**Kick-off: self-driving solar skimmer for private pools**

Leaves and insects sink within hours and then have to be vacuumed from the floor. Pool owners want them off the surface while they still float, without a cable or a daily chore. We will build a robot that skims the surface by itself: 20,000 a year, with as much of the work as possible on our own plastics and assembly lines.

Targets:

- Sweep at least 100 m² of surface an hour, in a strip at least 200 mm wide.
- Hold at least 3.5 litres, and 1 kg of wet debris when lifted out. Hold back debris down to 0.2 mm, also when the robot stops or backs. Emptying takes no tools.
- 7.4 V system, 6 W on average, 6 hours without sun. On a clear summer day (5 kWh/m²) it runs 8 hours on sunlight alone. A 5 V, 2 A USB-C source recharges it overnight, within 8 hours.
- At most 650 mm long, 500 mm wide and 6.5 kg.
- Draught at most 100 mm. For pools with a shallow ledge, the owner can make it touch bottom at least 20 mm sooner, so that the hull and drives stay clear.
- It notices obstacles ahead, follows walls, and leaves no marks on a vinyl liner when it bumps them at full speed.
- IP67. Chlorinated or salt water up to 35 °C, full sun all season.
- A 12 mm test finger pushed with 20 N reaches no hard driven part. All drives stop when the robot is lifted out.
- Control by phone at 2.4 GHz.
- Factory cost at most €150, with tooling spread over three years.

Please come back with a layout, the sums behind it and an honest list of what is still open.

**Design reasoning**

**1. What the water and the owner ask**

- Sweep: at 0.2 m/s, a 200 mm strip gives 0.2 × 0.2 × 3,600 = 144 m²/h. That leaves room for overlap, so 0.2 m/s is the working speed.
- Drag: about 0.42 m of width, 76 mm deep, gives 0.5 × 1,000 × 0.8 × 0.032 × 0.2² = 0.5 N.
- Bump: skimmer and trapped water, about 10 kg at 0.2 m/s, carry 0.2 J. If tyre and wall give 2 mm together, the peak is about 200 N.
- Energy: 6 W × 6 h = 36 Wh.
- Set-down on paving: I take 30 g for parts inside.

**2. Two floats with the basket between them**

The water runs through a tunnel between two floats, and the basket lies in it under the solar deck. A single hull with the basket behind it loses: a 390 mm panel plus a 330 mm basket makes 720 mm, over the 650 limit.

The tunnel is 232 mm wide at the bow and 218 mm at the throat. The skimmer measures 450 mm over its guide rollers and about 575 mm in length. I expect it to float 76 mm deep. The floats' noses flood through drain holes to level the trim.

**3. Propellers, not paddle wheels**

Paddle wheels 60 mm wide outside the floats would make the width 544 mm, over the 500 limit. Two 56 mm propellers behind the floats add no width. They stand 302 mm apart and steer by opposed thrust, so there is no rudder.

Each motor is rated 0.02 N·m. At 1,500 rpm a propeller asks an estimated 15 mN·m and gives about 2 N, against 0.25 N each while skimming. The stators are potted and the magnet rotors run wet in plastic bushes, so no shaft seal can wear. Ducts, grids and inlet rings keep fingers out.

**4. Pulling debris in and keeping it**

A plain scoop loses its catch whenever the robot turns or stops. A four-vane rotor therefore stands across the tunnel. At 250 rpm its 21.5 mm vanes move at 0.56 m/s at the tips and 0.31 m/s at the surface, faster than the hull.

One vane dips about 9.5 mm: 0.5 × 1,000 × 1.2 × 0.0016 m² × 0.56² = 0.30 N, or 0.006 N·m. The drive gives 0.12 N·m, so the rest is for clumps of leaves. The vanes are TPU, because fingers can reach them. At the current limit of 0.18 N·m they push with 8.4 N.

Under the rotor a slotted ramp rises 16° to the basket's lip, 24 mm under water. A floating PP flap at the lip lies down in the stream, rises to the surface when the flow stops and stands up when it reverses.

**5. A dry motor for the rotor**

A sealed underwater gear drive would be a special part. The cost aim decides for a catalogue 37 mm gear motor, its shaft's flat cut to order, inside the electronics box, with three moulded acetal gears outside. They bring the drive down 24 mm, so the lip seal sits above the waterline and meets only splashes. From 0.18 N·m at the motor, 23 to 17 teeth leave 0.18 × 17/23 = 0.13 N·m, or 0.12 after friction.

**6. Energy and the box**

Two cells in series give 7.4 V. One string of 2.6 Ah holds 19 Wh, half of what is needed. Two strings hold 38.5 Wh. A 20 W laminate yields 20 × 5 h × 0.7 = 70 Wh on the reference day; a 10 W one would give 35 Wh, under six hours' running.

The laminate lies on 1.5 mm of elastic adhesive, since the cover grows about 0.7 mm more than it at each end.

Battery, board and gear motor sit in one box whose floor is above the water, which also helps the radio. Its 2.6 mm silicone cord is squeezed to 2 mm, 23 %. Seven keyed M8 sockets in the back wall take the outside leads, so the box can be shut and leak-tested before it goes in. Two ultrasonic transducers look ahead. Two steel electrodes reach about 12 mm into the water and tell the controller when the robot is lifted out.

**7. Walls, ledges and the basket's way out**

- Four 40 mm rollers with soft TPE tyres lead the bow by 6 mm and the sides by 13 mm. With 200 N at mid-span, a 4 mm pin over 21 mm sees 200 × 21/4 ÷ 6.28 = 167 MPa, under the 205 MPa or so at which annealed 316 yields, provided the software caps the speed at 0.2 m/s; full thrust would exceed it. Each pair sits in a carrier that two screws release.
- Four flat pins pull down 25 mm and end 22 mm below the keel.
- The basket slides out astern on rails. A sprung catch in its handle needs 4.5 to 7 N (0.45 N/mm, compressed 10 to 15.5 mm).

**8. Materials and processes at 20,000 a year**

- *Hull, cover, box, ramp:* injection-moulded ASA, for sun and pool water. Thermoformed shells would save tooling but give no bosses, pockets or rails. Floats and deck are hot-plate welded, because the seam lies under water. Each half carries 0.75 mm of stock for the melt.
- *Basket, flap, lid:* PP, which is cheap and floats. Woven 150 µm PP mesh is welded into the basket and over the flap's windows.
- *Thruster pods and ducts:* PBT-GF30, for stiff bush seats. Propellers and guards are PP-GF30.
- *Gears, depth pins, catch:* acetal, for sliding.
- *Hinge pins, electrodes:* cold-headed 316. The headless roller pins and the rotor shaft are turned 316.
- *Bought:* laminate, pack, gear motor, wet motor sets, bushes, seals, sockets, switches, transducers, screws.

**9. Order of assembly**

1. Glue foam into the floats, weld on the deck, leak-test.
2. Fit roller carriers, depth pins with guides, and ramp.
3. Build the thrusters. Thread each lead through its strut before its plug is moulded on, then screw the struts in from above.
4. Fill the box: electrodes, fascia, sockets, motor, rotor, gears, battery, board, lid. Leak-test it.
5. Lower the box through the deck; four screws.
6. Fit lamps and rollers.
7. Bond the laminate to the cover and fit the buttons. Stand the cover on its stern edge, connect the seven plugs, then close it with six screws from below.
8. Slide in the basket.

For service, the basket comes out and the cover off, then the box or a thruster with its lead. Roller carriers and depth pins are unscrewed from below with the cover on.

**10. Check against the brief**

| Target | Verdict |
|---|---|
| 100 m²/h, 200 mm strip | Met by calculation: 0.2 × 0.232 × 3,600 = 167 m²/h, or 134 m²/h with the drives' rests; speed to be tested |
| 3.5 l, 1 kg | Volume met up to the lid: 192 × 324 × 68 mm = 4.2 l; how full the stream packs it, whether the flap keeps in what lies above the lip, and the 1 kg lift, to be tested |
| Debris to 0.2 mm | Mesh met (0.15 mm); it also covers the flap's 9 × 17 mm windows, which would let fines drift out if left open. Missed at rest and astern: the gaps round the flap, 2.4 mm at its foot, still let fines out. The flap needs soft lips against them and a foam float to lift it against their rubbing, for which plain PP is too weak. I have to work out how hard the lips rub and how large a float beats that and still lets the stream lay the flap down; whether it then still rises and lies down freely is to be tested |
| Emptying without tools | Met |
| 7.4 V | Met |
| 6 W, 6 h | Not shown yet: with rests the sum passes by only 1 % on power and 8 % on hours, on guessed currents. Without them my allowance of 0.9 A is 6.7 W and 5.8 h, while six hours need 0.87 A or less, and 6 W needs 0.81 A. So the software rests all three drives one minute in five, drawing at most 0.4 A meanwhile: 0.8 × 0.9 + 0.2 × 0.4 = 0.8 A, or 5.9 W and 6.5 h, at 134 m²/h. Both currents are to be measured; if they come out higher, the rests must be longer, for which the sweep has room |
| 8 h on sun | Met by calculation: 70 Wh ÷ 5.9 W = 11.9 h, or 10 h without the drives' rests |
| USB-C within 8 h | Met by calculation: 38.5 ÷ (10 W × 0.85) = 4.5 h |
| 650 × 500 mm | Met: about 575 × 450 |
| 6.5 kg | 5.6 kg estimated; to be weighed |
| Draught 100 mm | 76 mm estimated; to be tested |
| Touch bottom 20 mm sooner | Met: 22 mm, 21.6 mm once the weight takes up the lock's play |
| Obstacles, walls, no marks | To be tested |
| IP67, pool and salt water, sun | To be tested |
| Finger | Openings met: largest grid gap 8.7 mm; 20 N push to be tested |
| Stop when lifted | To be tested with the software |
| Phone | Range to be tested |
| €150 | Not costed; parts, labour and tooling, the last spread over 60,000 skimmers, are to be added up before release |

Weak spots still open: the catch spring, the switches, the charging cap's tether tab and the gear motor's shaft are 304, which may pit in salt water; they must change to 316. The NBR lip seal will age in chlorine and must give way to an FKM one. The foam, 0.43 l in each float, gives some lift if a weld leaks; whether that keeps the skimmer up is to be tested.

I haven't yet put the 316 parts, the FKM seal and the flap's lips and float into the model that follows. They hold up its release.

design.py (build123d, millimetres) builds the pieces and their assembly, and ends with product, the parts list, where each made piece names the folder of its shop programs. Its other words: bodies: what moves as one, the first standing still; joins: how the copies of a body hold; joints: a tree, each at 0 in the pose drawn; after: joints that move first; holds_by: the pair that keeps a setting, or hand, or load; lifted: off the floor for this move; stops: copies that meet at the end of a range; couples: gears, screws, belts and cables; springs: their two ends; cables: drawn only; order: each copy with the way it comes from, and how far; show: about six seconds of the product at work; comes_out: pulls right out; limbs: a latch, tab or flap that bends as part of its piece; carries: the load of its use; yearly: how many are made in a year; spec: the ratings, loads, sizes and flows of such a product; aside: pushed off its place meanwhile; drives: what moves each axis; tools: tool points with their payload; balances: it walks, flies, swims or balances. Part 1 of 3:

FILE: design.py
"""Solar pool surface skimmer. The bow points to -y, the keels stand on z = 0."""

import functools
import math

from build123d import *


# ---- All mouldings
DRAFT, LEAST_DRAFT = 0.7, 0.55
LEAN = math.tan(math.radians(DRAFT))
BOSS, PILOT, CLEAR, PILOT_DEPTH = 6.5, 2.3, 3.3, 8.5  # for 2.9 mm thread-forming screws
SMALL_BOSS, SMALL_PILOT, SMALL_CLEAR = 5.4, 1.7, 2.5  # for 2.2 mm ones
SIDES = (1, -1)

# ---- Hull
WALL, RIB = 2.8, 2.4
SEAM = 71  # where floats and deck meet for their hot-plate weld; its flash is trimmed flush outside
# The halves are drawn as moulded, each with half of MELT as stock at the seam. The weld uses it up and the deck comes down by as much:
# the carriers' slots, the transom, the catch and the basket's lid have that room on top of their play
MELT = 1.5
FLOAT_END = 450
# A row is one lengthwise section, from the tunnel outward: bow x, bow y, bow run, ridge x, ridge z, stern x, stern y, stern run.
FLOAT_ROWS = [(100, -6, 64, 100, -1.7, 100, FLOAT_END, 95), (160, 16, 54, 172, 8, 172, FLOAT_END, 85), (212, 64, 18, 212, 27, 212, FLOAT_END, 60)]
SHOULDER_ROWS = [(100, -6, 18, 100, 138, 100, 558, 44), (160, 16, 48, 172, 120, 172, 542, 52), (212, 64, 20, 212, 99, 212, 492, 36)]
BOW_FULL, STERN_FULL, SIDE_LEAN, CHINE_R, MOUTH_R = 0.68, 0.6, 2, 14, 2
MOUTH, THROAT = (119.5, -40), (109, 80)  # the tunnel's half width, and where it has it
ROOF_TOP, ROOF_R, ROOF_CORNER = 145, 850, 10
BULKHEAD = 106  # the nose ahead of it floods, so that the hull lies level with the water at z = 76
NOSE_DRAINS, DRAIN_D = [(117, 96), (146, 88), (172, 96)], 5
SKEG_Y, SKEG_FOOT, SKEG_T = (365, 548), 1, 4  # carries the rail to the stern and guards the thruster
RAIL_X, RAIL_Y, RAIL_Z, RAIL_T, RAIL_EASE = 102, 192, 64, 3, 0.25
LEAD_IN_Y, LEAD_IN_Z = 480, 40  # from there the rail falls to that height at the stern
FOAM_X, FOAM_Y, FOAM_Z = (116, 202), (148, 316), (33, 63)  # clear under the hot plate
FOAM_RIBS = (205, 265)
BAND_PLAN = [(0, -12), (116, 9), (146, 46), (171, 104), (180, 290), (173, 488), (148, 513), (116, 533), (0, 550)]  # ends and middles of arcs
BAND_FOOT, BAND_TOP, BAND_R, BAND_DRAFT, BAND_INSIDE = 104, 172.5, 520, 1, 3.4
COVER_TOP, COVER_EDGE, COVER_LIP = 178, 4.5, (4.2, 5.6, 2.5)
COVER_SCREWS = [(s * x, y) for s in SIDES for x, y in ((92, 26), (85, 378), (85, 500))]
COVER_SEAT, SEAT_WELL = 152, 7.5
GRIP_HALF, GRIP_FRONT, GRIP_BACK, GRIP_BOW, GRIP_R = 68, 7, 51, 14, 12
PALM_HALF, PALM_Y, PALM_DEPTH = 99, (16, 60), 0.8  # the shallow recess round the hand hole, in the tunnel's roof
WINDOW_HALF, WINDOW_Y = 107.3, (69, 364)  # the box drops through the roof here
TRAY_DRAINS = [(s * 166, 457) for s in SIDES]
PANEL_HALF, PANEL_Y, PANEL_T, PANEL_CELLS = 135, (96, 486), 2.5, (4, 8)
BOND_T, BOND_W, BOND_INSET, BOND_X, PANEL_GAP = 1.5, 8, 3, 45, 1.5  # the elastic bed takes up 0.7 mm of heat growth at each end
BOND_PIPS = [(s * x, y) for s in SIDES for x in (15, 110) for y in (125, 291, 457)]  # they set its thickness
JUNCTION_AT, JUNCTION = (-22, 420), (24, 18, 9)
CONSOLE_Y, CONSOLE, CONSOLE_TOP, BUTTON_X, BUTTON_HOLE, BUTTON_TRAVEL = 507, (68, 30), 182, 18, 16.2, 2.5

# ---- Lamps
LAMP_AT, LAMP_FACE, HOOD_R, HOOD_END = (151, 127.5), 34, 12.5, 73
LAMP_R, LAMP_POINT, LAMP_FLANGE, LAMP_DEPTH = 8, 34, 1, 8  # the lens is a drop whose flanks stand LAMP_POINT off its axis
LAMP_BOARD_D, LAMP_BOARD_T, LAMP_PADS = 14, 1, (0, -5.1)
LAMP_REBATE, BOOT_D, BOOT_BORE, BOOT_L, BOOT_END, BOOT_LEAD = 1.2, 15.4, 13.3, 10, 1.2, (0, -4.6)
LAMP_WAY = (138.5, 149.5), (61, 78), (129.5, 144)  # slot for the lead and its plug

# ---- Guide rollers
CARRIER_AT, CARRIER_ANGLE, ROLLER_PITCH, ROLLER_Z = (173, 26), 36, 79, 60.5
ROLLER_D, ROLLER_H, TYRE_T, ROLLER_PLAY = 40, 19.5, 2.6, 0.3
TREAD_COUNT, TREAD_ANGLE, TREAD_DEPTH = 32, 24, 0.55
FORK_GAP, LUG_R, LUG_T, FORK_DRAFT, WEB, POCKET_R = 21, 14.5, 2.5, 0.6, (22, 5), 21.5
PRONG, PRONG_CORE, CARRIER_SCREWS = (7.4, 10.5, 49), 2.6, [(-14.3, 45), (14.3, 45)]
SCREW_WELL, BUMP_RIB = 7, 17
CARRIER = Plane((*CARRIER_AT, ROLLER_Z)).rotated((0, 0, CARRIER_ANGLE))
ROLLERS = [tuple(CARRIER.from_local_coords((s * ROLLER_PITCH / 2, 0)))[:2] for s in (-1, 1)]
PIN_D, PIN_HOLE, PIN_RUN, PIN_HEAD, PIN_KNURL = 4, 3.92, 4.25, (6.5, 1.2), 4
ROLLER_PIN_L, HINGE_PIN_L, ELECTRODE_L = FORK_GAP + 2 * LUG_T, 16, 39

# ---- Depth pins
LEGS = [(132, 130), (132, 332)]
LEG, LEG_Z, LEG_HEAD, LEG_TRAVEL = (4, 16), (3, 65), (20, 20), 25
GUIDE_X, GUIDE_Y, GUIDE_TOP, GUIDE_T = (-6, 12.5), (-31, 31), 20, 3.2
GUIDE_SCREWS = [(3, -26), (3, 26)]
ARM_X, ARM_Y, ARM_ROOM, TOOTH_Y, TOOTH_BITE, ARM_SWING = (2.6, 5.3), (-20, 15), 9.3, (3, 8), 1.2, 6.3
DETENT_ANGLE = 35

# ---- Intake ramp
RAMP_HALF, RAMP_FOOT, RAMP_HEAD, RAMP_T = 107, (42, 9.7), (190, 53), 2.9
EAR_X, EAR_YS, EAR_W, EAR_Z = 120, (80, 178), 13, (3.5, 6)
SLOT_PITCH, SLOT_W, SLOT_COUNT, RAMP_RIM = 5.5, 3.3, 18, 3
CHEEK_TOP, CHEEK_RAKE = 29, 6
RAMP_RIB = 14
WAVE = [(0, 58), (17, 80), (34, 47), (50, 80), (69, 58), (87, 80), (104, 47)]  # troughs and crests of the first rib
WAVE_PITCH, WAVE_W = 42, 3.5
EYES, EYE, EYE_RIM = [(0, 72), (69, 72), (-69, 72)], (5, 8), 2.8

# ---- Electronics box
BOX_HALF, BOX_Y, BOX_FLOOR, BOX_RIM, BOX_WALL, BOX_R = 106.3, (79.5, 290), 94, 151, 2.5, 6
WAIST_X, WAIST_Y, WAIST_TOP = 98, 117, 142  # room for the gear case
BOX_LEAD_IN = 8  # the aft edge ducks the basket's lid
STUD_Y, STUD = 88, (5.5, 1.5)  # under the front edge
FLANGE_W, FLANGE_T, LID_T, LID_PAD, LID_LIP = 9.5, 4, 2.5, 3.5, 6
GROOVE_OUT, GROOVE_W, GROOVE_DEPTH, GASKET_CORD = 0.6, 3.2, 2, 2.6
LID_SCREWS = [(s * (BOX_HALF + 6), y) for s in SIDES for y in (86, 152, 218, 283)] + [(s * 37, y) for s in SIDES for y in (BOX_Y[0] - 6, BOX_Y[1] + 6)]
BOX_SCREWS = [(s * 120, y) for s in SIDES for y in (112, 258)]
VENT_AT, VENT_HOLE, VENT_D = (0, 240), 4, 12
FASCIA_Z, FASCIA, FASCIA_R, FASCIA_DIP, FASCIA_WALL = 117.6, (134, 32, 12), 5, (13, 21, 5), 2
FASCIA_GAP, FASCIA_GASKET_T, RING_GRIP = 1.4, 2, 0.2
FASCIA_SCREWS = [(s * 30, 1) for s in SIDES]  # above the hump
SONAR_X, SONAR_D, SONAR_L, SONAR_RING, HORN_D, SONAR_HOLE = 52, 14, 9, 18, 25, 9
PORT_AT, PORT_D, PORT_FLANGE, CAP_L, TAB_L, TAB_ANGLE = (80.5, -1), 14, 18, 9, 20, 45
LABEL_AT, LABEL = (51, -20), (86, 5.5, 0.2)
# Sealed sockets in the back wall. The two low ones lie behind the fascia's screws: the driver goes through their holes.
OUTLET_Z, OUTLET_D, OUTLET_TAIL, PLUG_D, PLUG_END, LEAD_D = 128, 10, 12, 10, 27, 3.6
OUTLETS = {"left lamp": (-78, 0), "left thruster": (-54, 0), "solar": (FASCIA_SCREWS[1][0], -7), "power": (0, 0),
           "radio": (FASCIA_SCREWS[0][0], -7), "right thruster": (54, 0), "right lamp": (78, 0)}
ELECTRODE_AT, ELECTRODE_TOP = (99, 92), 103
CUP_D, CUP_DEPTH = 7.9, 4  # for the resin over each electrode's head
SENSOR_AT, SENSOR_D, SENSOR_SEAT = (45, 256), 12, 100
BOARD_AT, BOARD, BOARD_R, BOARD_Z = (-8, 138), (160, 68, 1.6), 2, 119
PIN_PITCH, BATTERY_PITCH = 2.5, 3.96  # JST XH and VH
BOARD_HOLES = [(x, s * 29) for x in (-75, 0, 75) for s in SIDES]
# Sockets on the main board: along its aft edge for the back wall's pigtails, the battery, the intake and the basket sensor, along its fore edge for the electrodes, the sonars and the USB port.
SOCKETS = {
    "left lamp": (-64, 28), "left thruster": (-52, 28), "battery": (-36.5, 27.5), "solar": (-23.5, 28), "power": (-13, 28), "radio": (11, 28),
    "intake": (24, 28), "basket sensor": (37, 28), "right thruster": (52, 28), "right lamp": (65, 28),
    "left electrode": (-62, -28), "left sonar": (-44, -28), "right sonar": (34, -28), "usb": (49, -28), "right electrode": (63, -28),
}
PACK_AT, PACK, PAD_T, PAD_SQUEEZED, CLAMP = (-50, 232), (74, 68, 19), 3, 2, (16, 3)
PACK_TOP = BOX_FLOOR + BOX_WALL + PAD_SQUEEZED + PACK[2]
CLAMP_SCREWS = [(PACK_AT[0], PACK_AT[1] + s * (PACK[1] / 2 + 5)) for s in SIDES]

# ---- Intake rotor and its drive
ROTOR_AT, ROTOR_R, ROTOR_HALF, ROTOR_HUB, VANES, VANE_T, ROTOR_POSE = (150, 88), 21.5, 85.2, 12, 4, (2.6, 1.6), -5
HUMP_R = 25
SHAFT_D, SHAFT_FLAT, SHAFT_X, SHAFT_KEYS, KEY_L = 6, 5.5, (-98, 105), (-60, 0, 60), 12
COLLAR_X, COLLAR_W, COLLAR_R, COLLAR_SCREW, COLLAR_T = 92, 11, 8, 31, 2.5
ROTOR_BUSH, POD_BUSH = (6, 8, 10, 12, 1), (4, 5.5, 4, 9.5, 0.75)  # bore, outside, length, flange, its thickness
BUSH_PRESS, BUSH_PLAY = 0.02, 0.1  # press and soaking leave 0.06 of the play; each bush is also shut in behind its flange
MODULE, TEETH, BACKLASH, GEAR_W, GEAR_X, GEAR_RISE = 1.25, (17, 22, 23), 0.3, 5, 100.1, 27  # pinion, idler and the motor's gear
GEAR_FLAT, GEAR_PRESS, GEAR_HUB, GEAR_PROUD, GEAR_PLAY = 4.5, 0.03, 10.4, 0.2, 0.2
GEAR_SEAT = GEAR_X - GEAR_PROUD
GEAR_REACH = (0, MODULE * (TEETH[0] + TEETH[1]) / 2, MODULE * (TEETH[0] + 2 * TEETH[1] + TEETH[2]) / 2)
GEARS_AT = [(ROTOR_AT[0] + r * math.cos(math.radians(GEAR_RISE)), ROTOR_AT[1] + r * math.sin(math.radians(GEAR_RISE))) for r in GEAR_REACH]
CASE_X = GEAR_SEAT - GEAR_PLAY, GEAR_X + GEAR_W + GEAR_PROUD + GEAR_PLAY  # the room between the gear case and its cover
CASE_WALL, CASE_GAP, CASE_EAR, CASE_SCREWS, AXLE = 1.4, 0.8, (8, 2), [(154, 117), (215, 99.5)], (6, 3.8, 1.8)
MOTOR_AT, SADDLE_X = (84, *GEARS_AT[2]), 40
MOTOR_D, MOTOR_OFF, MOTOR_GEARS, MOTOR_CAN, MOTOR_BOSS, MOTOR_SHAFT_L, MOTOR_RING = 37, 7, 22, (34.5, 30.8), (12, 6), 21, 31
MOTOR_HOLES = [(MOTOR_RING / 2 * math.cos(math.radians(a)), MOTOR_RING / 2 * math.sin(math.radians(a)) - MOTOR_OFF) for a in (30, 150, 270)]
MOUNT_T, MOUNT_TUBE, MOUNT_L, MOUNT_SCREW, MOUNT_EAR = 3, 21, 15.3, (24.5, 6.3), 3
SEAL, O_RING, O_RING_BORE, O_RING_X = (16, 7), (21, 2), 24.3, 95.5  # lip seal 6 x 16 x 7 with a stainless spring

# ---- Thrusters
THRUSTER_AT = (151, 497, 37)
POD_R, POD_L, POD_NOSE, POD_WALL, POD_SEAT, POD_LUG = 16.5, 26, 12, 2.3, -27, 19.5
STATOR, STATOR_Z, MAGNET_D = (28, 14), (-19, -3), 13
STRUT_Z, STRUT_PITCH, STRUT_T, STRUT_TOP, STRUT_BORE = -18, 18, 9, 46, (10, 4.4)
STRUT_SOCKET, STRUT_PLAY, LEAD_WAY = 10, 0.1, 22.5  # the strut plugs so deep into the deck; the top of the lead's channel
WELL, WELL_FLOOR = (13, 32), 3
DUCT_R, DUCT_WALL, DUCT_L, DUCT_LUG, SPOKES, END_T, GUARD_T = 32, 2.3, 25, 34, 8, 2.5, 2.5
INLET_RING = (22, 23.8)
PROP_D, PROP_HUB, PROP_Z, BLADES, BLADE_SPAN, PROP_SHAFT = 56, 11, (7, 21), 3, 35, (4, 3.5, 19)

# ---- Basket
BASKET_HALF, BASKET_Y, BASKET_Z, BASKET_WALL, BASKET_LIP = 99, (190, 520), (18, BOX_FLOOR - MELT - 3.5), 2.4, 52
RUNNER_X, RUNNER_T, RUNNER_NOSE, TRANSOM_T, TRANSOM_GAP = 108.6, 2.5, (4, 24), 3, MELT + 1
TRANSOM_RIB, TRANSOM_RIB_X, TRANSOM_RIB_Z, HANDLE_PAD = 14, 96, (22, 134), 1.4
FLOOR_MESH, FLOOR_MESH_YS, SIDE_MESH, SIDE_MESH_AT, END_MESH, END_MESH_Z = (182, 148), (282, 436), (240, 42), (368, 42), (184, 62), 55
MESH_T, MESH_LAP, MESH_BAR, END_PANES = 0.3, 4, 6, 6
FLOOR_RIB, FLOOR_RIB_X = 6, 30
FLAP_AT, TOP_AT, KNUCKLE_R, HINGE_PAD, HINGE_PAD_L = (199.5, 47), (500, BASKET_Z[1] - 5), 4.2, 94.9, 13  # the two hinges
FLAP_HALF, FLAP_T, FLAP_L, FLAP_OFF, FLAP_KNUCKLE = 94.5, 2, 38, 2.5, (83.5, 91.3)
FLAP_SLOTS, FLAP_PITCH, FLAP_SLOT, FLAP_SLOT_AT, FLAP_MESH = 13, 14, (9, 17), 8, (183, 23)  # the mesh laps 3 mm round the windows, clear of the stops
FLAP_DOWN, FLAP_STOP_X, FLAP_STOP_AT = 80, 92, 18  # how far it lies down, and where its stops bear
TOP_T, TOP_GAP, TOP_TAIL, TOP_KNUCKLE, TOP_SLOTS, TOP_PITCH, TOP_RIB = 2, 6.5, 12, (86.8, 94.8), (6, 4), (30, 72), 5  # the basket's lid
TOP_STOP_X, TOP_STOP = 90, (3, 75)  # the ribs by which it leans on the transom
HANDLE, HANDLE_Z, HANDLE_WALL, FINGER_HOLE = (117, 42, 16), 119, 2.3, (33, 112, 40, 19)
HANDLE_SCREWS = [(s * x, 131) for s in SIDES for x in (20, 48)]
CATCH_W, CATCH_Z, CATCH_NOSE, CATCH_TAB, CATCH_TRAVEL, CATCH_PLAY = 13, (116, ROOF_TOP - TRANSOM_GAP - 0.5), (6, 12.4, 5.5), (12, 11, 3), 5.5, 1
CATCH_RAMP = 25
CATCH_Y = BASKET_Y[1] + HANDLE_PAD + 0.3 + CATCH_W / 2
SPRING_D, SPRING_WIRE, SPRING_Z, SPRING_FREE, SPRING_COILS = 8, 0.7, (106, CATCH_Z[1] - 2), 44, 12

# ---- Faces that things are mounted on
BOX_FRONT = Plane((0, BOX_Y[0] + LEAN * (BOX_RIM - FASCIA_Z), FASCIA_Z), x_dir=(1, 0, 0), z_dir=(0, -1, -LEAN))
BOX_BACK = Plane((0, BOX_Y[1] - LEAN * (BOX_RIM - OUTLET_Z), OUTLET_Z), x_dir=(-1, 0, 0), z_dir=(0, 1, -LEAN))
BASKET_BACK = Plane((0, BASKET_Y[1], 0), x_dir=(-1, 0, 0), z_dir=(0, 1, 0))
MOTOR_FACE = Plane(MOTOR_AT, x_dir=(0, -1, 0), z_dir=(1, 0, 0))
WAIST = Plane((WAIST_X, 0, BOX_FLOOR - 1), x_dir=(0, 1, 0), z_dir=(1, 0, -LEAN))
UP = (Align.CENTER, Align.CENTER, Align.MIN)
DOWN = (Align.CENTER, Align.CENTER, Align.MAX)


# ======== Features that many pieces share
def slope(angle):
    return math.tan(math.radians(angle))


def pad(xs, ys, start, end, radius=0, angle=DRAFT, on=Plane.XY):
    """A block that spans xs and ys at height start and narrows by its draft on the way to end."""
    with BuildPart() as block:
        for z, less in ((start, 0), (end, abs(end - start) * slope(angle))):
            with BuildSketch(on.offset(z)):
                with Locations((sum(xs) / 2, sum(ys) / 2)):
                    width, length = abs(xs[1] - xs[0]) - 2 * less, abs(ys[1] - ys[0]) - 2 * less
                    RectangleRounded(width, length, radius - less) if radius else Rectangle(width, length)
        loft(ruled=True)
    return block.part


def posts(places, d, start, end, angle=DRAFT, on=Plane.XY):
    """Round bosses or core pins, d across at height start, narrowing on the way to end."""
    high, way = abs(end - start), on.z_dir * math.copysign(1, end - start)
    feet = [Plane(on.from_local_coords((x, y, start)), z_dir=way) for x, y in places]
    return [Solid.make_cone(d / 2, d / 2 - high * slope(angle), high, foot) if angle else Solid.make_cylinder(d / 2, high, foot) for foot in feet]


def holes(places, d, start, end, on=Plane.XY):
    return posts(places, d, start, end, 0, on)


def pilots(places, mouth, floor, on=Plane.XY):
    """Cored holes for thread-forming screws."""
    return posts(places, PILOT + 0.02, mouth + math.copysign(0.5, mouth - floor), floor, LEAST_DRAFT, on)


def around(middle, size):
    return middle - size / 2, middle + size / 2


def grown(span, by):
    return span[0] - by, span[1] + by


def shifted(span, by):
    return span[0] + by, span[1] + by


def both_sides(places):
    return [(s * x, y) for s in SIDES for x, y in places]


def d_section(d, flat):
    """A shaft's section with its flat toward +y."""
    with BuildSketch() as section:
        Circle(d / 2)
        with Locations((0, flat)):
            Rectangle(d, d, mode=Mode.SUBTRACT)
    return section.sketch


# ======== The skin
def inset(line, wall):
    """Three points (x, depth) across a float, moved a wall's thickness inward and mitred at the crease."""
    (x0, s0), (x1, s1), (x2, s2) = line
    inner, outer = (s1 - s0) / (x1 - x0), (s2 - s1) / (x2 - x1)
    near, far = wall * math.hypot(1, inner), wall * math.hypot(1, outer)
    mitre = (far - near) / (inner - outer) if inner != outer else 0
    return [(x0, s0 + near), (x1 + mitre, s1 + near + inner * mitre), (x2 - wall, s2 + far - outer * wall)]


@functools.cache
def float_body(up, wall=0):
    """The right float above (up = 1) or below (-1) the seam; with a wall, the room inside it."""
    rows, base, lean = SHOULDER_ROWS if up > 0 else FLOAT_ROWS, SEAM - 4 * up, slope(SIDE_LEAN)
    bows = inset([(r[0], r[1]) for r in rows], wall)
    ridges = inset([(r[3], -up * r[4]) for r in rows], wall)
    sterns = inset([(r[5], -r[6]) for r in rows], wall)
    sections = []
    for row, (bow_x, bow_y), (ridge_x, ridge), (stern_x, stern) in zip(rows, bows, ridges, sterns):
        high, ends = -up * ridge - base, []
        for x, y, knee, full in ((bow_x, bow_y, row[1] + row[2], BOW_FULL), (stern_x, -stern, row[6] - row[7], STERN_FULL)):
            rake = math.copysign(lean * full * high, knee - y)
            poles = [(x, y, base), (x, y + rake, base + full * high), (ridge_x, knee - full * (knee - y), base + high), (ridge_x, knee, base + high)]
            ends.append([Vector(u - (row is rows[-1]) * lean * up * (w - SEAM), v, w) for u, v, w in poles])
        bow, stern = ends[0], ends[1][::-1]
        sections.append(Wire([Edge.make_bezier(*bow), Edge.make_line(bow[-1], stern[0]), Edge.make_bezier(*stern), Edge.make_line(stern[-1], bow[0])]))
    with BuildPart() as body:
        add(Solid.make_loft(sections, ruled=True))
        side = body.faces().sort_by(Axis.X)[-1]
        fillet([e for e in side.edges() if abs(e.center().Z - base) > 1], CHINE_R - wall)
        split(bisect_by=Plane.XY.offset(SEAM - up * bool(wall)), keep=Keep.TOP if up > 0 else Keep.BOTTOM)
    return body.part


@functools.cache
def tunnel(grow=0):
    """The water's way between the floats: a funnel, then straight, under an arched roof."""
    with BuildPart() as way:
        for half, y in (MOUTH, THROAT, (THROAT[0], 580)):
            with BuildSketch(Plane.XZ.offset(-y)) as section:
                with Locations((0, -10)):
                    Trapezoid(2 * (half + grow + LEAN * (SEAM + 10)), 170, 90 - DRAFT, align=(Align.CENTER, Align.MIN))
                with Locations((0, ROOF_TOP - ROOF_R)):
                    Circle(ROOF_R + grow, mode=Mode.INTERSECT)
                fillet(section.vertices().filter_by(lambda v: v.Y > SEAM), ROOF_CORNER + grow)
        loft(ruled=True)
    return way.part


def compartments(up):
    """The rooms of the right float between its tunnel wall and its bulkheads: nose, sealed chamber and, on top, the stern hood."""
    wall, out, corner = THROAT[0] + RIB, 235, FLOAT_ROWS[-1][0] + FLOAT_END - 12
    plans = [[(MOUTH[0] + RIB, MOUTH[1]), (out, MOUTH[1]), (out, BULKHEAD), (wall, BULKHEAD), (wall, THROAT[1])]]
    front, back = BULKHEAD + RIB, FLOAT_END - RIB
    if up > 0:
        plans.append([(wall, front), (out, front), (out, corner - 2 - out), (corner - 2 - back, back), (wall, back)])
        plans.append([(wall, FLOAT_END), (corner + 3 - FLOAT_END, FLOAT_END), (out, corner + 3 - out), (out, 580), (wall, 580)])
    else:
        plans.append([(wall, front), (out, front), (out, FLOAT_END + 20), (wall, FLOAT_END + 20)])
    with BuildPart() as rooms:
        for plan in plans:
            with BuildSketch(Plane.XY.offset(SEAM - 2 * up)):
                Polygon(*plan, align=None)
            extrude(amount=80 * up, taper=0.6 if up > 0 else DRAFT)
    return rooms.part


@functools.cache
def band_plan(inward):
    with BuildSketch() as plan:
        with BuildLine():
            points = BAND_PLAN[1:-1]
            ThreePointArc((-points[0][0], points[0][1]), BAND_PLAN[0], points[0])
            for k in (0, 2, 4):
                ThreePointArc(*points[k:k + 3])
                ThreePointArc(*[(-x, y) for x, y in points[k:k + 3]])
            ThreePointArc(points[-1], BAND_PLAN[-1], (-points[-1][0], points[-1][1]))
        make_face()
        for (x, y), radius in zip(points[::2], (30, 120, 40, 60)):
            fillet(plan.vertices().filter_by(lambda v: math.hypot(abs(v.X) - x, v.Y - y) < 0.1), radius)
        if inward:
            offset(amount=-inward)
    return plan.sketch


def band_body(inward=0, angle=BAND_DRAFT, level=BAND_FOOT):
    """The raised deck's outline, set inward at height level, leaning in by angle as it rises."""
    with BuildPart() as body:
        for z in (BAND_FOOT, CONSOLE_TOP + 3):
            with BuildSketch(Plane.XY.offset(z)):
                add(band_plan(inward + (z - level) * slope(angle)))
        loft(ruled=True)
    return body.part


def arch(top):
    """All that lies under the deck's camber when its crown is at height top."""
    return Solid.make_cylinder(BAND_R + top - BAND_TOP, 800, Plane((0, -120, BAND_TOP - BAND_R), x_dir=(0, 0, -1), z_dir=(0, 1, 0)))


def grip_hole(grow, start, end):
    """The hand hole, bowed like the band ahead of it; it narrows downward."""
    with BuildPart() as hole:
        for z in (start, end):
            with BuildSketch(Plane.XY.offset(z)) as plan:
                with BuildLine():
                    ThreePointArc((-GRIP_HALF, GRIP_FRONT + GRIP_BOW), (0, GRIP_FRONT), (GRIP_HALF, GRIP_FRONT + GRIP_BOW))
                    Polyline((GRIP_HALF, GRIP_FRONT + GRIP_BOW), (GRIP_HALF, GRIP_BACK), (-GRIP_HALF, GRIP_BACK), (-GRIP_HALF, GRIP_FRONT + GRIP_BOW))
                make_face()
                fillet(plan.vertices(), GRIP_R)
                offset(amount=grow + LEAN * (z - BAND_FOOT))
        loft(ruled=True)
    return hole.part


def lamp_hood(wall, rake=2):
    """The right lamp's hood, or with a wall the room under it."""
    (x, z), r, foot = LAMP_AT, HOOD_R - wall, 104
    with BuildPart() as hood:
        with BuildSketch(Plane.XZ.offset(1 - LAMP_FACE)):
            with BuildLine():
                flank = Vector(r, 0).rotate(Axis.Z, rake)
                left, right = (x - flank.X, z + flank.Y), (x + flank.X, z + flank.Y)
                ThreePointArc(left, (x, z + r), right)
                spread = flank.X + (right[1] - foot) * slope(rake)
                Polyline(right, (x + spread, foot), (x - spread, foot), left)
            make_face()
        extrude(amount=LAMP_FACE - 1 - HOOD_END)
        split(bisect_by=Plane((x, HOOD_END - wall, foot), z_dir=(0, 1, slope(rake))), keep=Keep.BOTTOM)
        split(bisect_by=lamp_face(1).offset(-wall), keep=Keep.BOTTOM)
    return hood.part


def lamp_face(side):
    """The face of a hood, turned so that the drop's point lies at -y."""
    face = Plane((side * LAMP_AT[0], LAMP_FACE, LAMP_AT[1] + 1.5), x_dir=(1, 0, 0), z_dir=(0, -1, LEAN))
    return Plane(face.location * Rot(Z=side * LAMP_POINT))


def drop(r):
    """The lamps' outline: a circle and two tangents that meet in a rounded point."""
    with BuildSketch() as outline:
        with BuildLine():
            touch = Vector(r, 0).rotate(Axis.Z, -LAMP_POINT)
            ThreePointArc((touch.X, touch.Y), (0, r), (-touch.X, touch.Y))
            Polyline((-touch.X, touch.Y), (0, -r / math.sin(math.radians(LAMP_POINT))), (touch.X, touch.Y))
        make_face()
        fillet(outline.vertices().sort_by(Axis.Y)[0], r - LAMP_R + 2.4)
    return outline.sketch


def lamp_window(side, reach):
    """The hole in a hood's face, and the scoop in the shoulder ahead of it."""
    with BuildPart() as window:
        for r, way in ((LAMP_R + 0.1, 4), (LAMP_R + 1.2, -reach)):
            with BuildSketch(lamp_face(side)):
                add(drop(r))
            extrude(amount=way, dir=(0, 1, 0))
    return window.part


def mouth_edges(body):
    """Where the tunnel's walls and roof meet the skin."""
    walls = [f for f in body.faces() if tunnel().shell().distance_to(f.position_at(0.5, 0.5)) < 0.01]
    edges = [e for f in walls for e in f.edges()]
    return [e for e in edges if edges.count(e) == 1 and abs(e.center().Z - SEAM) > 0.01]


# ======== Hull
def roller_pocket(up):
    """The slot in the right bow that takes the roller carrier, above (up = 1) or below (-1) the seam."""
    reach = FORK_GAP / 2 + LUG_T + 0.5 + MELT * (up > 0)
    with BuildPart() as pocket:
        with BuildSketch(CARRIER.offset(up * reach)):
            SlotCenterToCenter(ROLLER_PITCH, 2 * POCKET_R)
        extrude(amount=-up * 2 * reach, taper=-DRAFT)
    return pocket.part


def leg_wells(wall):
    """For each depth pin: a finger recess in the float's bottom and the pocket over it, or with a wall their housing."""
    wells = []
    for x, y in LEGS:
        wells.append(pad(grown(shifted(GUIDE_X, x), 1.5 + wall), grown(shifted(GUIDE_Y, y), 1.5 + wall), -5, GUIDE_TOP + wall, 4 + wall, 2))
        wells.append(pad(around(x, LEG[0] + 1.5 + 2 * wall), around(y, LEG_HEAD[0] + 1.5 + 2 * wall), GUIDE_TOP - 1, LEG_Z[1] + wall, 0, 0.6))
    return wells


PRONG_SEAT = CARRIER_SCREWS[0][1] * slope(FORK_DRAFT) - FORK_GAP / 2 - LUG_T
RAIL_END = SKEG_Y[1] - 1.5


def nose_holes():
    """The nose's drains, and the holes for the carrier's screws."""
    return [*holes(NOSE_DRAINS, DRAIN_D, -2, 18), *holes(CARRIER_SCREWS, CLEAR, PRONG_SEAT - RIB, PRONG_SEAT + 1, CARRIER)]


def ear_seats(wall):
    return [pad((100, EAR_X + EAR_W / 2 + 1 + wall), around(y, EAR_W + 2 + 2 * wall), -5, EAR_Z[1] + wall, 3 + wall, 2) for y in EAR_YS]


def bump_ribs():
    """They stand behind the carrier's lower plate, under each roller, and take a bump on the wall off its screws."""
    top = -FORK_GAP / 2 - 0.4
    with BuildPart() as ribs:
        add([pad(around(s * ROLLER_PITCH / 2, 1.7), (LUG_R + 0.1, LUG_R + BUMP_RIB), top, -ROLLER_Z, 0, -LEAST_DRAFT, CARRIER) for s in SIDES])
        add(float_body(-1, WALL / 2), mode=Mode.INTERSECT)
    return ribs.part


def rail_way():
    """The room over the right rail and its lead-in; its wall leans away from the runner."""
    wall, end = THROAT[0] + RAIL_EASE, SKEG_Y[1] + 0.5
    with BuildPart() as way:
        add(pad((RAIL_X, wall), (RAIL_Y, end), RAIL_Z, SEAM + 3, 0, -LEAST_DRAFT))
        add(pad((RAIL_X, wall + 0.3), (LEAD_IN_Y, end), LEAD_IN_Z - 1, SEAM + 3, 0, -LEAST_DRAFT))
        with BuildSketch(Plane.YZ):
            Polygon((LEAD_IN_Y - 5, RAIL_Z), (LEAD_IN_Y - 5, 0), (end + 5, 0), (end + 5, LEAD_IN_Z), (RAIL_END, LEAD_IN_Z), (LEAD_IN_Y, RAIL_Z), align=None)
        extrude(amount=wall + 5, both=True, mode=Mode.SUBTRACT)
    return way.part


def skeg():
    """A fin that carries the tunnel's wall aft, with the basket's rail on it. A post shuts the way under the rail's lead-in."""
    wall = THROAT[0] + 0.1
    with BuildPart() as fin:
        add(pad((wall, wall + SKEG_T), SKEG_Y, SEAM, SKEG_FOOT))
        add(pad((RAIL_X + 0.2, wall + 2), (RAIL_END - 3.4, RAIL_END), LEAD_IN_Z - 0.5, SKEG_FOOT + 1))
        with BuildSketch(Plane.YZ.offset(RAIL_X)):
            top = [(RAIL_Y, RAIL_Z), (LEAD_IN_Y, RAIL_Z), (RAIL_END, LEAD_IN_Z)]
            Polygon(*[(y, z - RAIL_T) for y, z in top], *top[::-1], align=None)
        extrude(amount=wall + 1.5 - RAIL_X, dir=(1, 0, 0))
    return fin.part


@functools.cache
def make_right_float():
    guide_screws = [(x + u, y + v) for x, y in LEGS for u, v in GUIDE_SCREWS]
    ear_screws = [(EAR_X, y) for y in EAR_YS]
    with BuildPart() as room:
        add(float_body(-1, WALL))
        add(compartments(-1), mode=Mode.INTERSECT)
        add([*leg_wells(RIB), *ear_seats(RIB)], mode=Mode.SUBTRACT)
        add(posts(guide_screws, BOSS, GUIDE_TOP, GUIDE_TOP + PILOT_DEPTH + 2), mode=Mode.SUBTRACT)
        add(posts(ear_screws, BOSS, EAR_Z[1], EAR_Z[1] + PILOT_DEPTH + 2), mode=Mode.SUBTRACT)
        add(posts(CARRIER_SCREWS, SCREW_WELL + 2 * RIB, PRONG_SEAT, -ROLLER_Z, -DRAFT, CARRIER), mode=Mode.SUBTRACT)
        # Three ribs box the carrier's posts in and tie them to the bulkhead.
        (left, back), (right, _) = CARRIER_SCREWS
        add(pad((left, right), around(back, RIB), -ROLLER_Z, PRONG_SEAT - 1, 0, LEAST_DRAFT, CARRIER), mode=Mode.SUBTRACT)
        for foot in map(CARRIER.from_local_coords, CARRIER_SCREWS):
            add(pad(around(foot.X, RIB), (foot.Y, BULKHEAD + 1), 0, ROLLER_Z + PRONG_SEAT - 1.5, 0, LEAST_DRAFT), mode=Mode.SUBTRACT)
        add([pad((100, 220), around(y, 2.2), -5, FOAM_Z[0], 0, 0.6) for y in FOAM_RIBS], mode=Mode.SUBTRACT)
    with BuildPart() as hull:
        add(float_body(-1))
        add(tunnel(), mode=Mode.SUBTRACT)
        fillet(mouth_edges(hull.part), MOUTH_R)
        add(skeg())
        add([roller_pocket(-1), rail_way()], mode=Mode.SUBTRACT)
        add(room.part, mode=Mode.SUBTRACT)
        add(bump_ribs())
        add([*leg_wells(0), *ear_seats(0)], mode=Mode.SUBTRACT)
        add(pilots(guide_screws, GUIDE_TOP, GUIDE_TOP + PILOT_DEPTH), mode=Mode.SUBTRACT)
        add(pilots(ear_screws, EAR_Z[1], EAR_Z[1] + PILOT_DEPTH), mode=Mode.SUBTRACT)
        add(posts(CARRIER_SCREWS, SCREW_WELL, PRONG_SEAT - RIB, -ROLLER_Z - 2, -DRAFT, CARRIER), mode=Mode.SUBTRACT)  # the driver comes from below
        add(nose_holes(), mode=Mode.SUBTRACT)
    return hull.part


def make_left_float():
    with BuildPart() as hull:
        add(make_right_float())
        mirror(about=Plane.YZ, mode=Mode.REPLACE)
    return hull.part


STRUT_AT, STRUT_FOOT = (THRUSTER_AT[0], THRUSTER_AT[1] + STRUT_Z), THRUSTER_AT[2] + STRUT_TOP
STRUT_SCREWS = [(STRUT_AT[0], STRUT_AT[1] + s * STRUT_PITCH / 2) for s in SIDES]
NOSE_Y = CATCH_Y + CATCH_NOSE[1] / 2


def strut_well(wall):
    """The shaft in the stern hood from whose floor the right thruster hangs."""
    floor = STRUT_FOOT + (WELL_FLOOR if not wall else 0)
    return pad(around(STRUT_AT[0], WELL[0] + 2 * wall), around(STRUT_AT[1], WELL[1] + 2 * wall), floor, 135, 5 + wall, -DRAFT)


def strut_socket(wall):
    """Under that floor it grips the strut's head, or with a wall its collar. It bulges to let the lead's plug through."""
    thick, mouth = STRUT_T + 2 * (STRUT_PLAY + wall), STRUT_FOOT - STRUT_SOCKET
    start, end = (STRUT_FOOT + 1, mouth) if wall else (mouth - 1, STRUT_FOOT)
    with BuildPart() as socket:
        add(pad(around(STRUT_AT[0], thick), around(STRUT_AT[1], STRUT_PITCH + thick), start, end, 3.7 + STRUT_PLAY + wall))
        add(posts([STRUT_AT], PLUG_D + 1.2 + 2 * wall, start, end))
    return socket.part


def deck_windows():
    """What opens the deck from above: box window, hand hole, catch, lamp leads and drains."""
    cuts = [pad((-WINDOW_HALF, WINDOW_HALF), WINDOW_Y, 126, 155, 3, -DRAFT), grip_hole(2.6, 136, 155)]
    cuts.append(pad(around(0, CATCH_NOSE[0] + 4), (NOSE_Y - CATCH_NOSE[1], NOSE_Y + CATCH_PLAY), ROOF_TOP - 2, ROOF_TOP + 5, 0, 0))
    cuts += [pad([s * x for x in LAMP_WAY[0]], LAMP_WAY[1], *LAMP_WAY[2], 2, -2) for s in SIDES]
    return cuts + posts(TRAY_DRAINS, DRAIN_D, 114, 126, -2)


def deck_holes():
    """For the cover's screws, the struts' screws and the thrusters' plugs."""
    floor = STRUT_FOOT, STRUT_FOOT + WELL_FLOOR + 1
    return [*holes(COVER_SCREWS, CLEAR, COVER_SEAT - RIB - 1, COVER_SEAT + 1), *holes(both_sides(STRUT_SCREWS), CLEAR, *floor), *holes(both_sides([STRUT_AT]), PLUG_D + 0.6, *floor)]


@functools.cache
def make_deck():
    with BuildPart() as shoulders:
        add(float_body(1))
        add(lamp_hood(0))
        mirror(about=Plane.YZ)
    with BuildPart() as tray:  # the room between the band, the tunnel's roof and the cover
        add(band_body(BAND_INSIDE, -0.6, BAND_TOP))
        add(tunnel(WALL), mode=Mode.SUBTRACT)
        add(shoulders.part, mode=Mode.SUBTRACT)
        add(posts(BOX_SCREWS, BOSS + 0.5, 128, BOX_RIM - FLANGE_T), mode=Mode.SUBTRACT)
        add(posts(COVER_SCREWS, SEAT_WELL + 2 * RIB, 136, COVER_SEAT), mode=Mode.SUBTRACT)
    with BuildPart() as rooms:
        add(float_body(1, WALL))
        add(lamp_hood(RIB))
        add(compartments(1), mode=Mode.INTERSECT)
        add([strut_well(RIB), strut_socket(RIB)], mode=Mode.SUBTRACT)
        mirror(about=Plane.YZ)
    with BuildPart() as palm:
        add(pad((-PALM_HALF, PALM_HALF), PALM_Y, 130, 150, 4))
        add(tunnel(PALM_DEPTH), mode=Mode.INTERSECT)
    with BuildPart() as deck:
        add(band_body())
        add(arch(BAND_TOP), mode=Mode.INTERSECT)
        add(shoulders.part)
        add(tunnel(), mode=Mode.SUBTRACT)
        fillet(mouth_edges(deck.part), MOUTH_R)
        add([roller_pocket(1), roller_pocket(1).mirror(Plane.YZ), palm.part], mode=Mode.SUBTRACT)
        add(tray.part, mode=Mode.SUBTRACT)
        add(rooms.part, mode=Mode.SUBTRACT)
        add([hollow for right in (strut_well(0), strut_socket(0)) for hollow in (right, right.mirror(Plane.YZ))], mode=Mode.SUBTRACT)
        add([*deck_windows(), *[lamp_window(s, 12) for s in SIDES]], mode=Mode.SUBTRACT)
        add([*pilots(BOX_SCREWS, BOX_RIM - FLANGE_T, 134), *posts(COVER_SCREWS, SEAT_WELL, 136, COVER_SEAT - RIB)], mode=Mode.SUBTRACT)
        add(deck_holes(), mode=Mode.SUBTRACT)
    return deck.part


BED_TOP = COVER_TOP - PANEL_T - BOND_T


def cover_openings():
    """The hand hole, and those for the laminate's junction box and the two buttons."""
    junction = pad(around(JUNCTION_AT[0], JUNCTION[0] + 3), around(JUNCTION_AT[1], JUNCTION[1] + 3), 168, 180, 3, -2)
    return [grip_hole(-0.2, 135, 186), junction, *holes([(s * BUTTON_X, CONSOLE_Y) for s in SIDES], BUTTON_HOLE, 178, CONSOLE_TOP + 1)]


@functools.cache
def make_cover():
    lip_out, lip_in, lip_high = COVER_LIP
    with BuildPart() as pips:
        add(posts(BOND_PIPS, 3, 155, 180, 0))
        add(arch(COVER_TOP - PANEL_T), mode=Mode.INTERSECT)
    with BuildPart() as bed:  # the recess for the solar laminate
        add(pad(grown((-PANEL_HALF, PANEL_HALF), PANEL_GAP), grown(PANEL_Y, PANEL_GAP), 150, 185, 8.5 + PANEL_GAP, -DRAFT))
        add([arch(BED_TOP), pips.part], mode=Mode.SUBTRACT)
    with BuildPart() as under_bed:
        add(pad(grown((-PANEL_HALF, PANEL_HALF), PANEL_GAP + 2.5), grown(PANEL_Y, PANEL_GAP + 2.5), 150, 185, 11 + PANEL_GAP, -DRAFT))
        add(arch(BED_TOP - WALL), mode=Mode.SUBTRACT)
    with BuildPart() as collar:  # lines the hand hole down to the tunnel's roof
        add(grip_hole(2.2, 136, 185))
        add(tunnel(0.2), mode=Mode.SUBTRACT)
    with BuildPart() as room:
        add(band_body(lip_in, 0.6, 150))
        add(arch(COVER_TOP - WALL), mode=Mode.INTERSECT)
        add(pad(around(0, CONSOLE[0] - 2 * WALL), around(CONSOLE_Y, CONSOLE[1] - 2 * WALL), 172, CONSOLE_TOP - WALL, 11, 5))
        add([under_bed.part, collar.part], mode=Mode.SUBTRACT)
        add(posts(COVER_SCREWS, BOSS, COVER_SEAT, 175, -DRAFT), mode=Mode.SUBTRACT)
    with BuildPart() as lip:
        add(band_body(lip_out, 0))
        add(arch(BAND_TOP + 1), mode=Mode.INTERSECT)
        add(arch(BAND_TOP - lip_high), mode=Mode.SUBTRACT)
    with BuildPart() as inside:  # what hangs under the rim
        add(collar.part)
        add(posts(COVER_SCREWS, BOSS, COVER_SEAT, 175, -DRAFT))
        add(arch(COVER_TOP - WALL - 1), mode=Mode.INTERSECT)
    with BuildPart() as cover:
        add(band_body())
        add(arch(COVER_TOP), mode=Mode.INTERSECT)
        fillet(cover.faces().sort_by(Axis.Z)[-1].edges(), COVER_EDGE)
        add(arch(BAND_TOP), mode=Mode.SUBTRACT)
        add(pad(around(0, CONSOLE[0]), around(CONSOLE_Y, CONSOLE[1]), 175, CONSOLE_TOP, 13.5, 5))
        fillet(cover.faces().sort_by(Axis.Z)[-1].edges(), 1.5)
        add([lip.part, inside.part])
        add(room.part, mode=Mode.SUBTRACT)
        add([bed.part, *cover_openings()], mode=Mode.SUBTRACT)
        add(pilots(COVER_SCREWS, COVER_SEAT, COVER_SEAT + 12.5), mode=Mode.SUBTRACT)
    return cover.part


def make_foam_block():
    with BuildPart() as block:
        Box(FOAM_X[1] - FOAM_X[0], FOAM_Y[1] - FOAM_Y[0], FOAM_Z[1] - FOAM_Z[0])
    return block.part


def make_solar_laminate():
    across, along = PANEL_CELLS
    with BuildPart() as gaps:  # between the cells
        with BuildSketch(Plane.XY.offset(150)):
            with Locations((0, sum(PANEL_Y) / 2)):
                RectangleRounded(2 * PANEL_HALF - 14, PANEL_Y[1] - PANEL_Y[0] - 14, 2)
                pitch = (2 * PANEL_HALF - 16) / across, (PANEL_Y[1] - PANEL_Y[0] - 16) / along
                with GridLocations(*pitch, across, along):
                    Rectangle(pitch[0] - 2, pitch[1] - 2, mode=Mode.SUBTRACT)
        extrude(amount=35)
        add(arch(COVER_TOP - 0.3), mode=Mode.SUBTRACT)
    with BuildPart() as panel:
        add(pad((-PANEL_HALF, PANEL_HALF), PANEL_Y, 150, 185, 8.5, 0))
        add(arch(COVER_TOP), mode=Mode.INTERSECT)
        add(arch(COVER_TOP - PANEL_T), mode=Mode.SUBTRACT)
        add(gaps.part, mode=Mode.SUBTRACT)
        add(pad(around(JUNCTION_AT[0], JUNCTION[0]), around(JUNCTION_AT[1], JUNCTION[1]), COVER_TOP - 2, COVER_TOP - 2 - JUNCTION[2] - 3, 2, 0))
    return panel.part


def make_panel_sealant():
    """Beads of elastic adhesive under the laminate: one all round, which keeps the rain out, and two along it."""
    wide, long = 2 * (PANEL_HALF - BOND_INSET), PANEL_Y[1] - PANEL_Y[0] - 2 * BOND_INSET
    with BuildPart() as beads:
        with BuildSketch(Plane((0, sum(PANEL_Y) / 2, 150))):
            RectangleRounded(wide, long, BOND_W + 2)
            RectangleRounded(wide - 2 * BOND_W, long - 2 * BOND_W, 2, mode=Mode.SUBTRACT)
            with GridLocations(2 * BOND_X, 0, 2, 1):
                Rectangle(BOND_W, long - BOND_W)
        extrude(amount=35)
        add(arch(COVER_TOP - PANEL_T), mode=Mode.INTERSECT)
        add(arch(BED_TOP), mode=Mode.SUBTRACT)
    return beads.part


# ======== Lamps
def make_reflector():
    floor = -LAMP_REBATE
    with BuildPart() as reflector:
        with BuildSketch():
            add(drop(LAMP_R + 1))
        extrude(amount=LAMP_FLANGE)
        with BuildSketch():
            add(drop(LAMP_R))
        extrude(amount=2 * floor)
        with Locations((0, 0, 2 * floor)):
            Cone(4.6, 7.1, LAMP_DEPTH + 2 * floor, align=DOWN)
        with BuildSketch(Plane.XY.offset(floor)):  # the lens's rebate
            add(drop(LAMP_R - 1))
        extrude(amount=3, mode=Mode.SUBTRACT)
        with Locations((0, 0, floor)):
            Cone(3.2, 6, LAMP_DEPTH + floor, align=DOWN, mode=Mode.SUBTRACT)
    return reflector.part


def make_lens():
    with BuildPart() as lens:
        with BuildSketch(Plane.XY.offset(-LAMP_REBATE)):
            add(drop(LAMP_R - 1.1))
        extrude(amount=1.8)
        with Locations((0, 0, -3.2)):  # the bull's eye
            Sphere(5, rotation=(90, 0, -90))
        split(bisect_by=Plane.XY.offset(-LAMP_REBATE))
    return lens.part


def make_lamp_board():
    with BuildPart() as board:
        Cylinder(LAMP_BOARD_D / 2, LAMP_BOARD_T, align=UP)
    return board.part


def make_lamp_boot():
    """Stretched over the lamp board and its lead, it keeps splashes off them. Its mouth is z = 0."""
    with BuildPart() as boot:
        Cylinder(BOOT_D / 2, BOOT_L, align=DOWN)
        chamfer(boot.edges().sort_by(Axis.Z)[0], 0.5)
        Cylinder(BOOT_BORE / 2, BOOT_L - BOOT_END, align=DOWN, mode=Mode.SUBTRACT)
        add(holes([BOOT_LEAD], LEAD_D - 0.2, 1 - BOOT_L + BOOT_END, -BOOT_L - 1), mode=Mode.SUBTRACT)
    return boot.part


# ======== Guide rollers
HUB_R = ROLLER_D / 2 - TYRE_T
HUB_CROWN = ROLLER_H / 2 * slope(1)


def carrier_holes(up, reach):
    """The pins' holes in the upper (up = 1) or the lower plate; from below also the prongs' hollows and their screws' pilots."""
    ends, span = [(s * ROLLER_PITCH / 2, 0) for s in SIDES], (up * FORK_GAP / 2, up * (FORK_GAP / 2 + LUG_T + reach))
    if up > 0:
        return holes(ends, PIN_HOLE, *span)
    under, cores = -FORK_GAP / 2 - LUG_T, []
    for x, y in CARRIER_SCREWS:
        cores += [pad(around(x, PRONG_CORE), (2.5, y - 3.5), under, under + PRONG[1] - 2.5), pad(around(x, PRONG_CORE), (2.5, y - 3.5), under, span[1], 0, -DRAFT)]
    screws = [*pilots(CARRIER_SCREWS, PRONG_SEAT, PRONG_SEAT + PILOT_DEPTH - 0.3), *holes(CARRIER_SCREWS, PILOT + 0.02, PRONG_SEAT - 0.5, span[1])]
    return holes(ends, PIN_D + 0.1, *span) + cores + screws


def web_room(back):
    half = FORK_GAP / 2 + back * slope(FORK_DRAFT)
    return pad(around(0, WEB[0] - 2 * RIB - 0.5 + 2 * back * slope(FORK_DRAFT)), (-half, half), -back, WEB[1] - RIB, 0, FORK_DRAFT, Plane.XZ)


def make_roller_carrier():
    """Two plates, a hollow web and two prongs that slide into the welded hull; x runs from roller to roller, +y into the hull."""
    gap, reach, (prong_w, prong_h, prong_l) = FORK_GAP / 2, LUG_R + 1, PRONG
    with BuildPart() as plates:  # they thin toward both edges
        with BuildSketch(Plane.YZ):
            ease = reach * slope(FORK_DRAFT)
            Polygon((-reach, gap + ease), (0, gap), (reach, gap + ease), (reach, gap + LUG_T - ease), (0, gap + LUG_T), (-reach, gap + LUG_T - ease), align=None)
            mirror(about=Plane.XZ)
        extrude(amount=ROLLER_PITCH, both=True)
    with BuildPart() as carrier:
        with BuildSketch():
            SlotCenterToCenter(ROLLER_PITCH, 2 * LUG_R)
        extrude(amount=FORK_GAP, both=True)
        add(plates.part, mode=Mode.INTERSECT)
        add([pad(around(x, prong_w), (-gap - LUG_T, prong_h - gap - LUG_T), 0, -prong_l, 0, FORK_DRAFT, Plane.XZ) for x, _ in CARRIER_SCREWS])
        add([pad(around(0, WEB[0]), around(0, FORK_GAP + LUG_T), 0, end, 0, FORK_DRAFT, Plane.XZ) for end in (WEB[1], -LUG_R)])
        add([web_room(LUG_R + 1), *carrier_holes(1, 1), *carrier_holes(-1, 1)], mode=Mode.SUBTRACT)
    return carrier.part


def make_roller_hub():
    half, boss, web = ROLLER_H / 2, FORK_GAP / 2 - ROLLER_PLAY, 1
    mouth = PIN_RUN / 2 + boss * slope(LEAST_DRAFT)
    with BuildPart() as hub:
        with BuildSketch(Plane.XZ):
            Polygon((PIN_RUN / 2, 0), (HUB_R, 0), (HUB_R - HUB_CROWN, half), (HUB_R - 1.8, half), (HUB_R - 2, web), (4.2, web), (4, boss),
                    (mouth + 0.4, boss), (mouth, boss - 0.4), align=None)
            mirror(about=Plane.XZ)
        revolve(axis=Axis.Z)
    return hub.part


@functools.cache
def make_tyre():
    half, r = ROLLER_H / 2, ROLLER_D / 2
    with BuildPart() as groove:
        with BuildSketch():
            Polygon((r - TREAD_DEPTH, 0), (r + 1, -1 - TREAD_DEPTH), (r + 1, 1 + TREAD_DEPTH), align=None)
        extrude(amount=half + 1, both=True)
    with BuildPart() as tyre:
        with BuildSketch(Plane.XZ) as section:
            Polygon((HUB_R, 0), (HUB_R - HUB_CROWN, -half), (r, -half), (r, half), (HUB_R - HUB_CROWN, half), align=None)
            fillet(section.vertices().group_by(Axis.X)[-1], 2)
        revolve(axis=Axis.Z)
        for hand in SIDES:  # the diamond tread
            with PolarLocations(0, TREAD_COUNT, start_angle=3 + hand):
                add(groove.part, rotation=(hand * TREAD_ANGLE, 0, 0), mode=Mode.SUBTRACT)
    return tyre.part


def headed_pin(length):
    """A 4 mm pin, knurled under its head, which bears on z = 0."""
    with BuildPart() as pin:
        Cylinder(PIN_HEAD[0] / 2, PIN_HEAD[1], align=UP)
        Cylinder(PIN_D / 2, length, align=DOWN)
        chamfer(pin.edges().sort_by(Axis.Z)[0], 0.5)
        chamfer(pin.edges().sort_by(Axis.Z)[-1], 0.3)
    return pin.part


def make_roller_pin():
    """Headless, and knurled at its top, z = 0."""
    with BuildPart() as pin:
        Cylinder(PIN_D / 2, ROLLER_PIN_L, align=DOWN)
        chamfer(pin.edges().filter_by(GeomType.CIRCLE), 0.4)
    return pin.part


def make_hinge_pin():
    return headed_pin(HINGE_PIN_L)


def make_electrode():
    return headed_pin(ELECTRODE_L)

# ======== Depth pins
def make_depth_pin():
    (foot, top), half = LEG_Z, LEG[1] / 2
    with BuildPart() as pin:
        with BuildSketch(Plane.YZ) as outline:
            with Locations((0, foot)):
                Rectangle(LEG[1], top - foot, align=(Align.CENTER, Align.MIN))
            with Locations((0, top)):  # the head stops on the guide
                Rectangle(*LEG_HEAD, align=(Align.CENTER, Align.MAX))
            fillet(outline.vertices().group_by(Axis.Y)[0], 5)
            chamfer(outline.vertices().group_by(Axis.Y)[-1], 1)
        extrude(amount=LEG[0] / 2, both=True, taper=1)
        with BuildSketch(Plane.XZ.offset(0.5 - TOOTH_Y[0])):
            tip, floor, out, low = LEG[0] / 2 - TOOTH_BITE, LEG[0] / 2 - TOOTH_BITE - 0.1, LEG[0], GUIDE_TOP - GUIDE_T - 0.4
            ramp = [(x, GUIDE_TOP + (x - tip) / slope(DETENT_ANGLE)) for x in (out, floor)]
            Polygon((floor, low), (out, low), *ramp, align=None)  # drawn in, the pin hangs on a ramp that lets go at a pull of 4 N
            with Locations((floor, low + LEG_TRAVEL)):  # pulled out, it locks until the thumb frees it
                Rectangle(out, GUIDE_TOP - low, align=(Align.MIN, Align.MIN))
        extrude(amount=-half, mode=Mode.SUBTRACT)
        with BuildSketch(Plane.YZ.offset(floor)):  # a finger hollow
            with Locations((0, foot + 6)):
                SlotOverall(10, 5)
        extrude(amount=LEG[0], mode=Mode.SUBTRACT)
    return pin.part


def make_pin_guide():
    """A plate with a slot for the depth pin; one side of the slot is a springy arm with a tooth and a thumb tab. Its top is z = 0."""
    play = 0.25
    with BuildPart() as guide:
        with BuildSketch():
            with Locations((sum(GUIDE_X) / 2, 0)):
                RectangleRounded(GUIDE_X[1] - GUIDE_X[0], GUIDE_Y[1] - GUIDE_Y[0], 3)
            Rectangle(LEG[0] + 2 * play, LEG[1] + 2 * play, mode=Mode.SUBTRACT)
            corner = (Align.MIN, Align.MIN)
            with Locations((0, ARM_Y[0])):
                Rectangle(ARM_ROOM, ARM_Y[1] - ARM_Y[0] + 1.5, align=corner, mode=Mode.SUBTRACT)
            with Locations((ARM_X[0], ARM_Y[0])):
                Rectangle(ARM_X[1] - ARM_X[0], ARM_Y[1] - ARM_Y[0], align=corner)
            with Locations((LEG[0] / 2 - TOOTH_BITE, TOOTH_Y[0])):
                Rectangle(3, TOOTH_Y[1] - TOOTH_Y[0], align=corner)
            with Locations(*GUIDE_SCREWS):
                Circle(CLEAR / 2, mode=Mode.SUBTRACT)
        extrude(amount=-GUIDE_T)
        add(pad(ARM_X, (ARM_Y[1] - 5, ARM_Y[1]), -GUIDE_T, -GUIDE_T - 8, 0, 1))
    return guide.part


# ======== Intake ramp
RAMP_SLOPE = (RAMP_HEAD[1] - RAMP_FOOT[1]) / (RAMP_HEAD[0] - RAMP_FOOT[0])


def ramp_plane(below=0):
    return Plane((0, RAMP_FOOT[0], RAMP_FOOT[1] - below), x_dir=(1, 0, 0), z_dir=(0, -RAMP_SLOPE, 1))


def wave(x):
    """Where the first wavy rib crosses x."""
    (x0, y0), (x1, y1) = next(pair for pair in zip(WAVE, WAVE[1:]) if pair[1][0] >= abs(x))
    return y0 + (y1 - y0) * (1 - math.cos(math.pi * (abs(x) - x0) / (x1 - x0))) / 2


def ramp_slots():
    first, last, slots = RAMP_FOOT[0] + RAMP_RIM, RAMP_HEAD[0] - RAMP_RIM, []
    for column in range(-SLOT_COUNT, SLOT_COUNT):
        edges = around((column + 0.5) * SLOT_PITCH, SLOT_W)
        for row in range(-1, 4):
            near = [(x, max(wave(x) + row * WAVE_PITCH + WAVE_W / 2, first)) for x in edges]
            far = [(x, min(wave(x) + (row + 1) * WAVE_PITCH - WAVE_W / 2, last)) for x in edges]
            if all(b[1] - a[1] > 2 for a, b in zip(near, far)):
                slots.append(Face(Wire.make_polygon([*near, *far[::-1]])))
    with BuildSketch() as pattern:
        add(slots)
        with Locations(*EYES):
            Ellipse(EYE[0] + EYE_RIM, EYE[1] + EYE_RIM, mode=Mode.SUBTRACT)
    with BuildSketch() as openings:
        add([f for f in pattern.faces() if f.area > 9])
        with Locations(*EYES):
            Ellipse(*EYE)
    return openings.sketch


def under_ramp(low):
    """The room between the ramp's cheeks, from height low up to its underside."""
    with BuildPart() as room:
        spans = grown((-RAMP_HALF, RAMP_HALF), LEAN * (EAR_Z[0] - low) - 2.3), grown((RAMP_FOOT[0], RAMP_HEAD[0]), 3)
        add(pad(*spans, low, 60))
        split(bisect_by=ramp_plane(RAMP_T), keep=Keep.BOTTOM)
        add(pad(*spans, low, RAMP_FOOT[1] - 2))  # thins the foot
    return room.part


@functools.cache
def make_ramp():
    ears = both_sides([(EAR_X, y) for y in EAR_YS])
    with BuildPart() as cheeks:  # they stand up at the foot and run out into the slope
        add([pad((s * (RAMP_HALF - 3), s * RAMP_HALF), (RAMP_FOOT[0], RAMP_HEAD[0]), EAR_Z[0], CHEEK_TOP) for s in SIDES])
        split(bisect_by=Plane((0, RAMP_FOOT[0], RAMP_FOOT[1] - 2), z_dir=(0, -1, CHEEK_RAKE / (CHEEK_TOP - RAMP_FOOT[1]))), keep=Keep.BOTTOM)
    with BuildPart() as ramp:
        add(pad((-RAMP_HALF, RAMP_HALF), (RAMP_FOOT[0], RAMP_HEAD[0] + LEAN * (RAMP_HEAD[1] - EAR_Z[0])), EAR_Z[0], 60))
        split(bisect_by=ramp_plane(), keep=Keep.BOTTOM)
        add([pad(grown((-EAR_X, EAR_X), EAR_W / 2), around(y, EAR_W), *EAR_Z, 3, 0) for y in EAR_YS])
        add(cheeks.part)
        add(under_ramp(0), mode=Mode.SUBTRACT)
        add(pad((1 - RAMP_HALF, RAMP_HALF - 1), around(RAMP_HEAD[0] - RAMP_RIM / 2, 2.2), RAMP_HEAD[1] - 1.5, RAMP_HEAD[1] - RAMP_RIB))  # stiffens the head
        add(holes(ears, CLEAR, 0, 10), mode=Mode.SUBTRACT)
        with BuildSketch():
            add(ramp_slots())
        extrude(amount=60, dir=(0, 0, 1), mode=Mode.SUBTRACT)
    return ramp.part


# ======== Electronics box
FRONT_DRAW = Plane(BOX_FRONT.origin, x_dir=(1, 0, 0), z_dir=(0, -1, 0))
BACK_DRAW = Plane(BOX_BACK.origin, x_dir=(-1, 0, 0), z_dir=(0, 1, 0))
COLLAR_SCREWS = both_sides([(COLLAR_X, ROTOR_AT[0] + s * COLLAR_SCREW) for s in SIDES])
MOUNT_SCREWS = [(MOTOR_AT[0] + MOUNT_SCREW[1], MOTOR_AT[1] + s * MOUNT_SCREW[0]) for s in SIDES]
MOUNT_SEAT = MOTOR_AT[2] + MOTOR_OFF
BOARD_SCREWS = [(BOARD_AT[0] + x, BOARD_AT[1] + y) for x, y in BOARD_HOLES]
SONARS = [(s * SONAR_X, 0) for s in SIDES]


def box_rim(grow, start, end, angle=DRAFT):
    return pad(grown((-BOX_HALF, BOX_HALF), grow), grown(BOX_Y, grow), start, end, BOX_R + grow, angle)
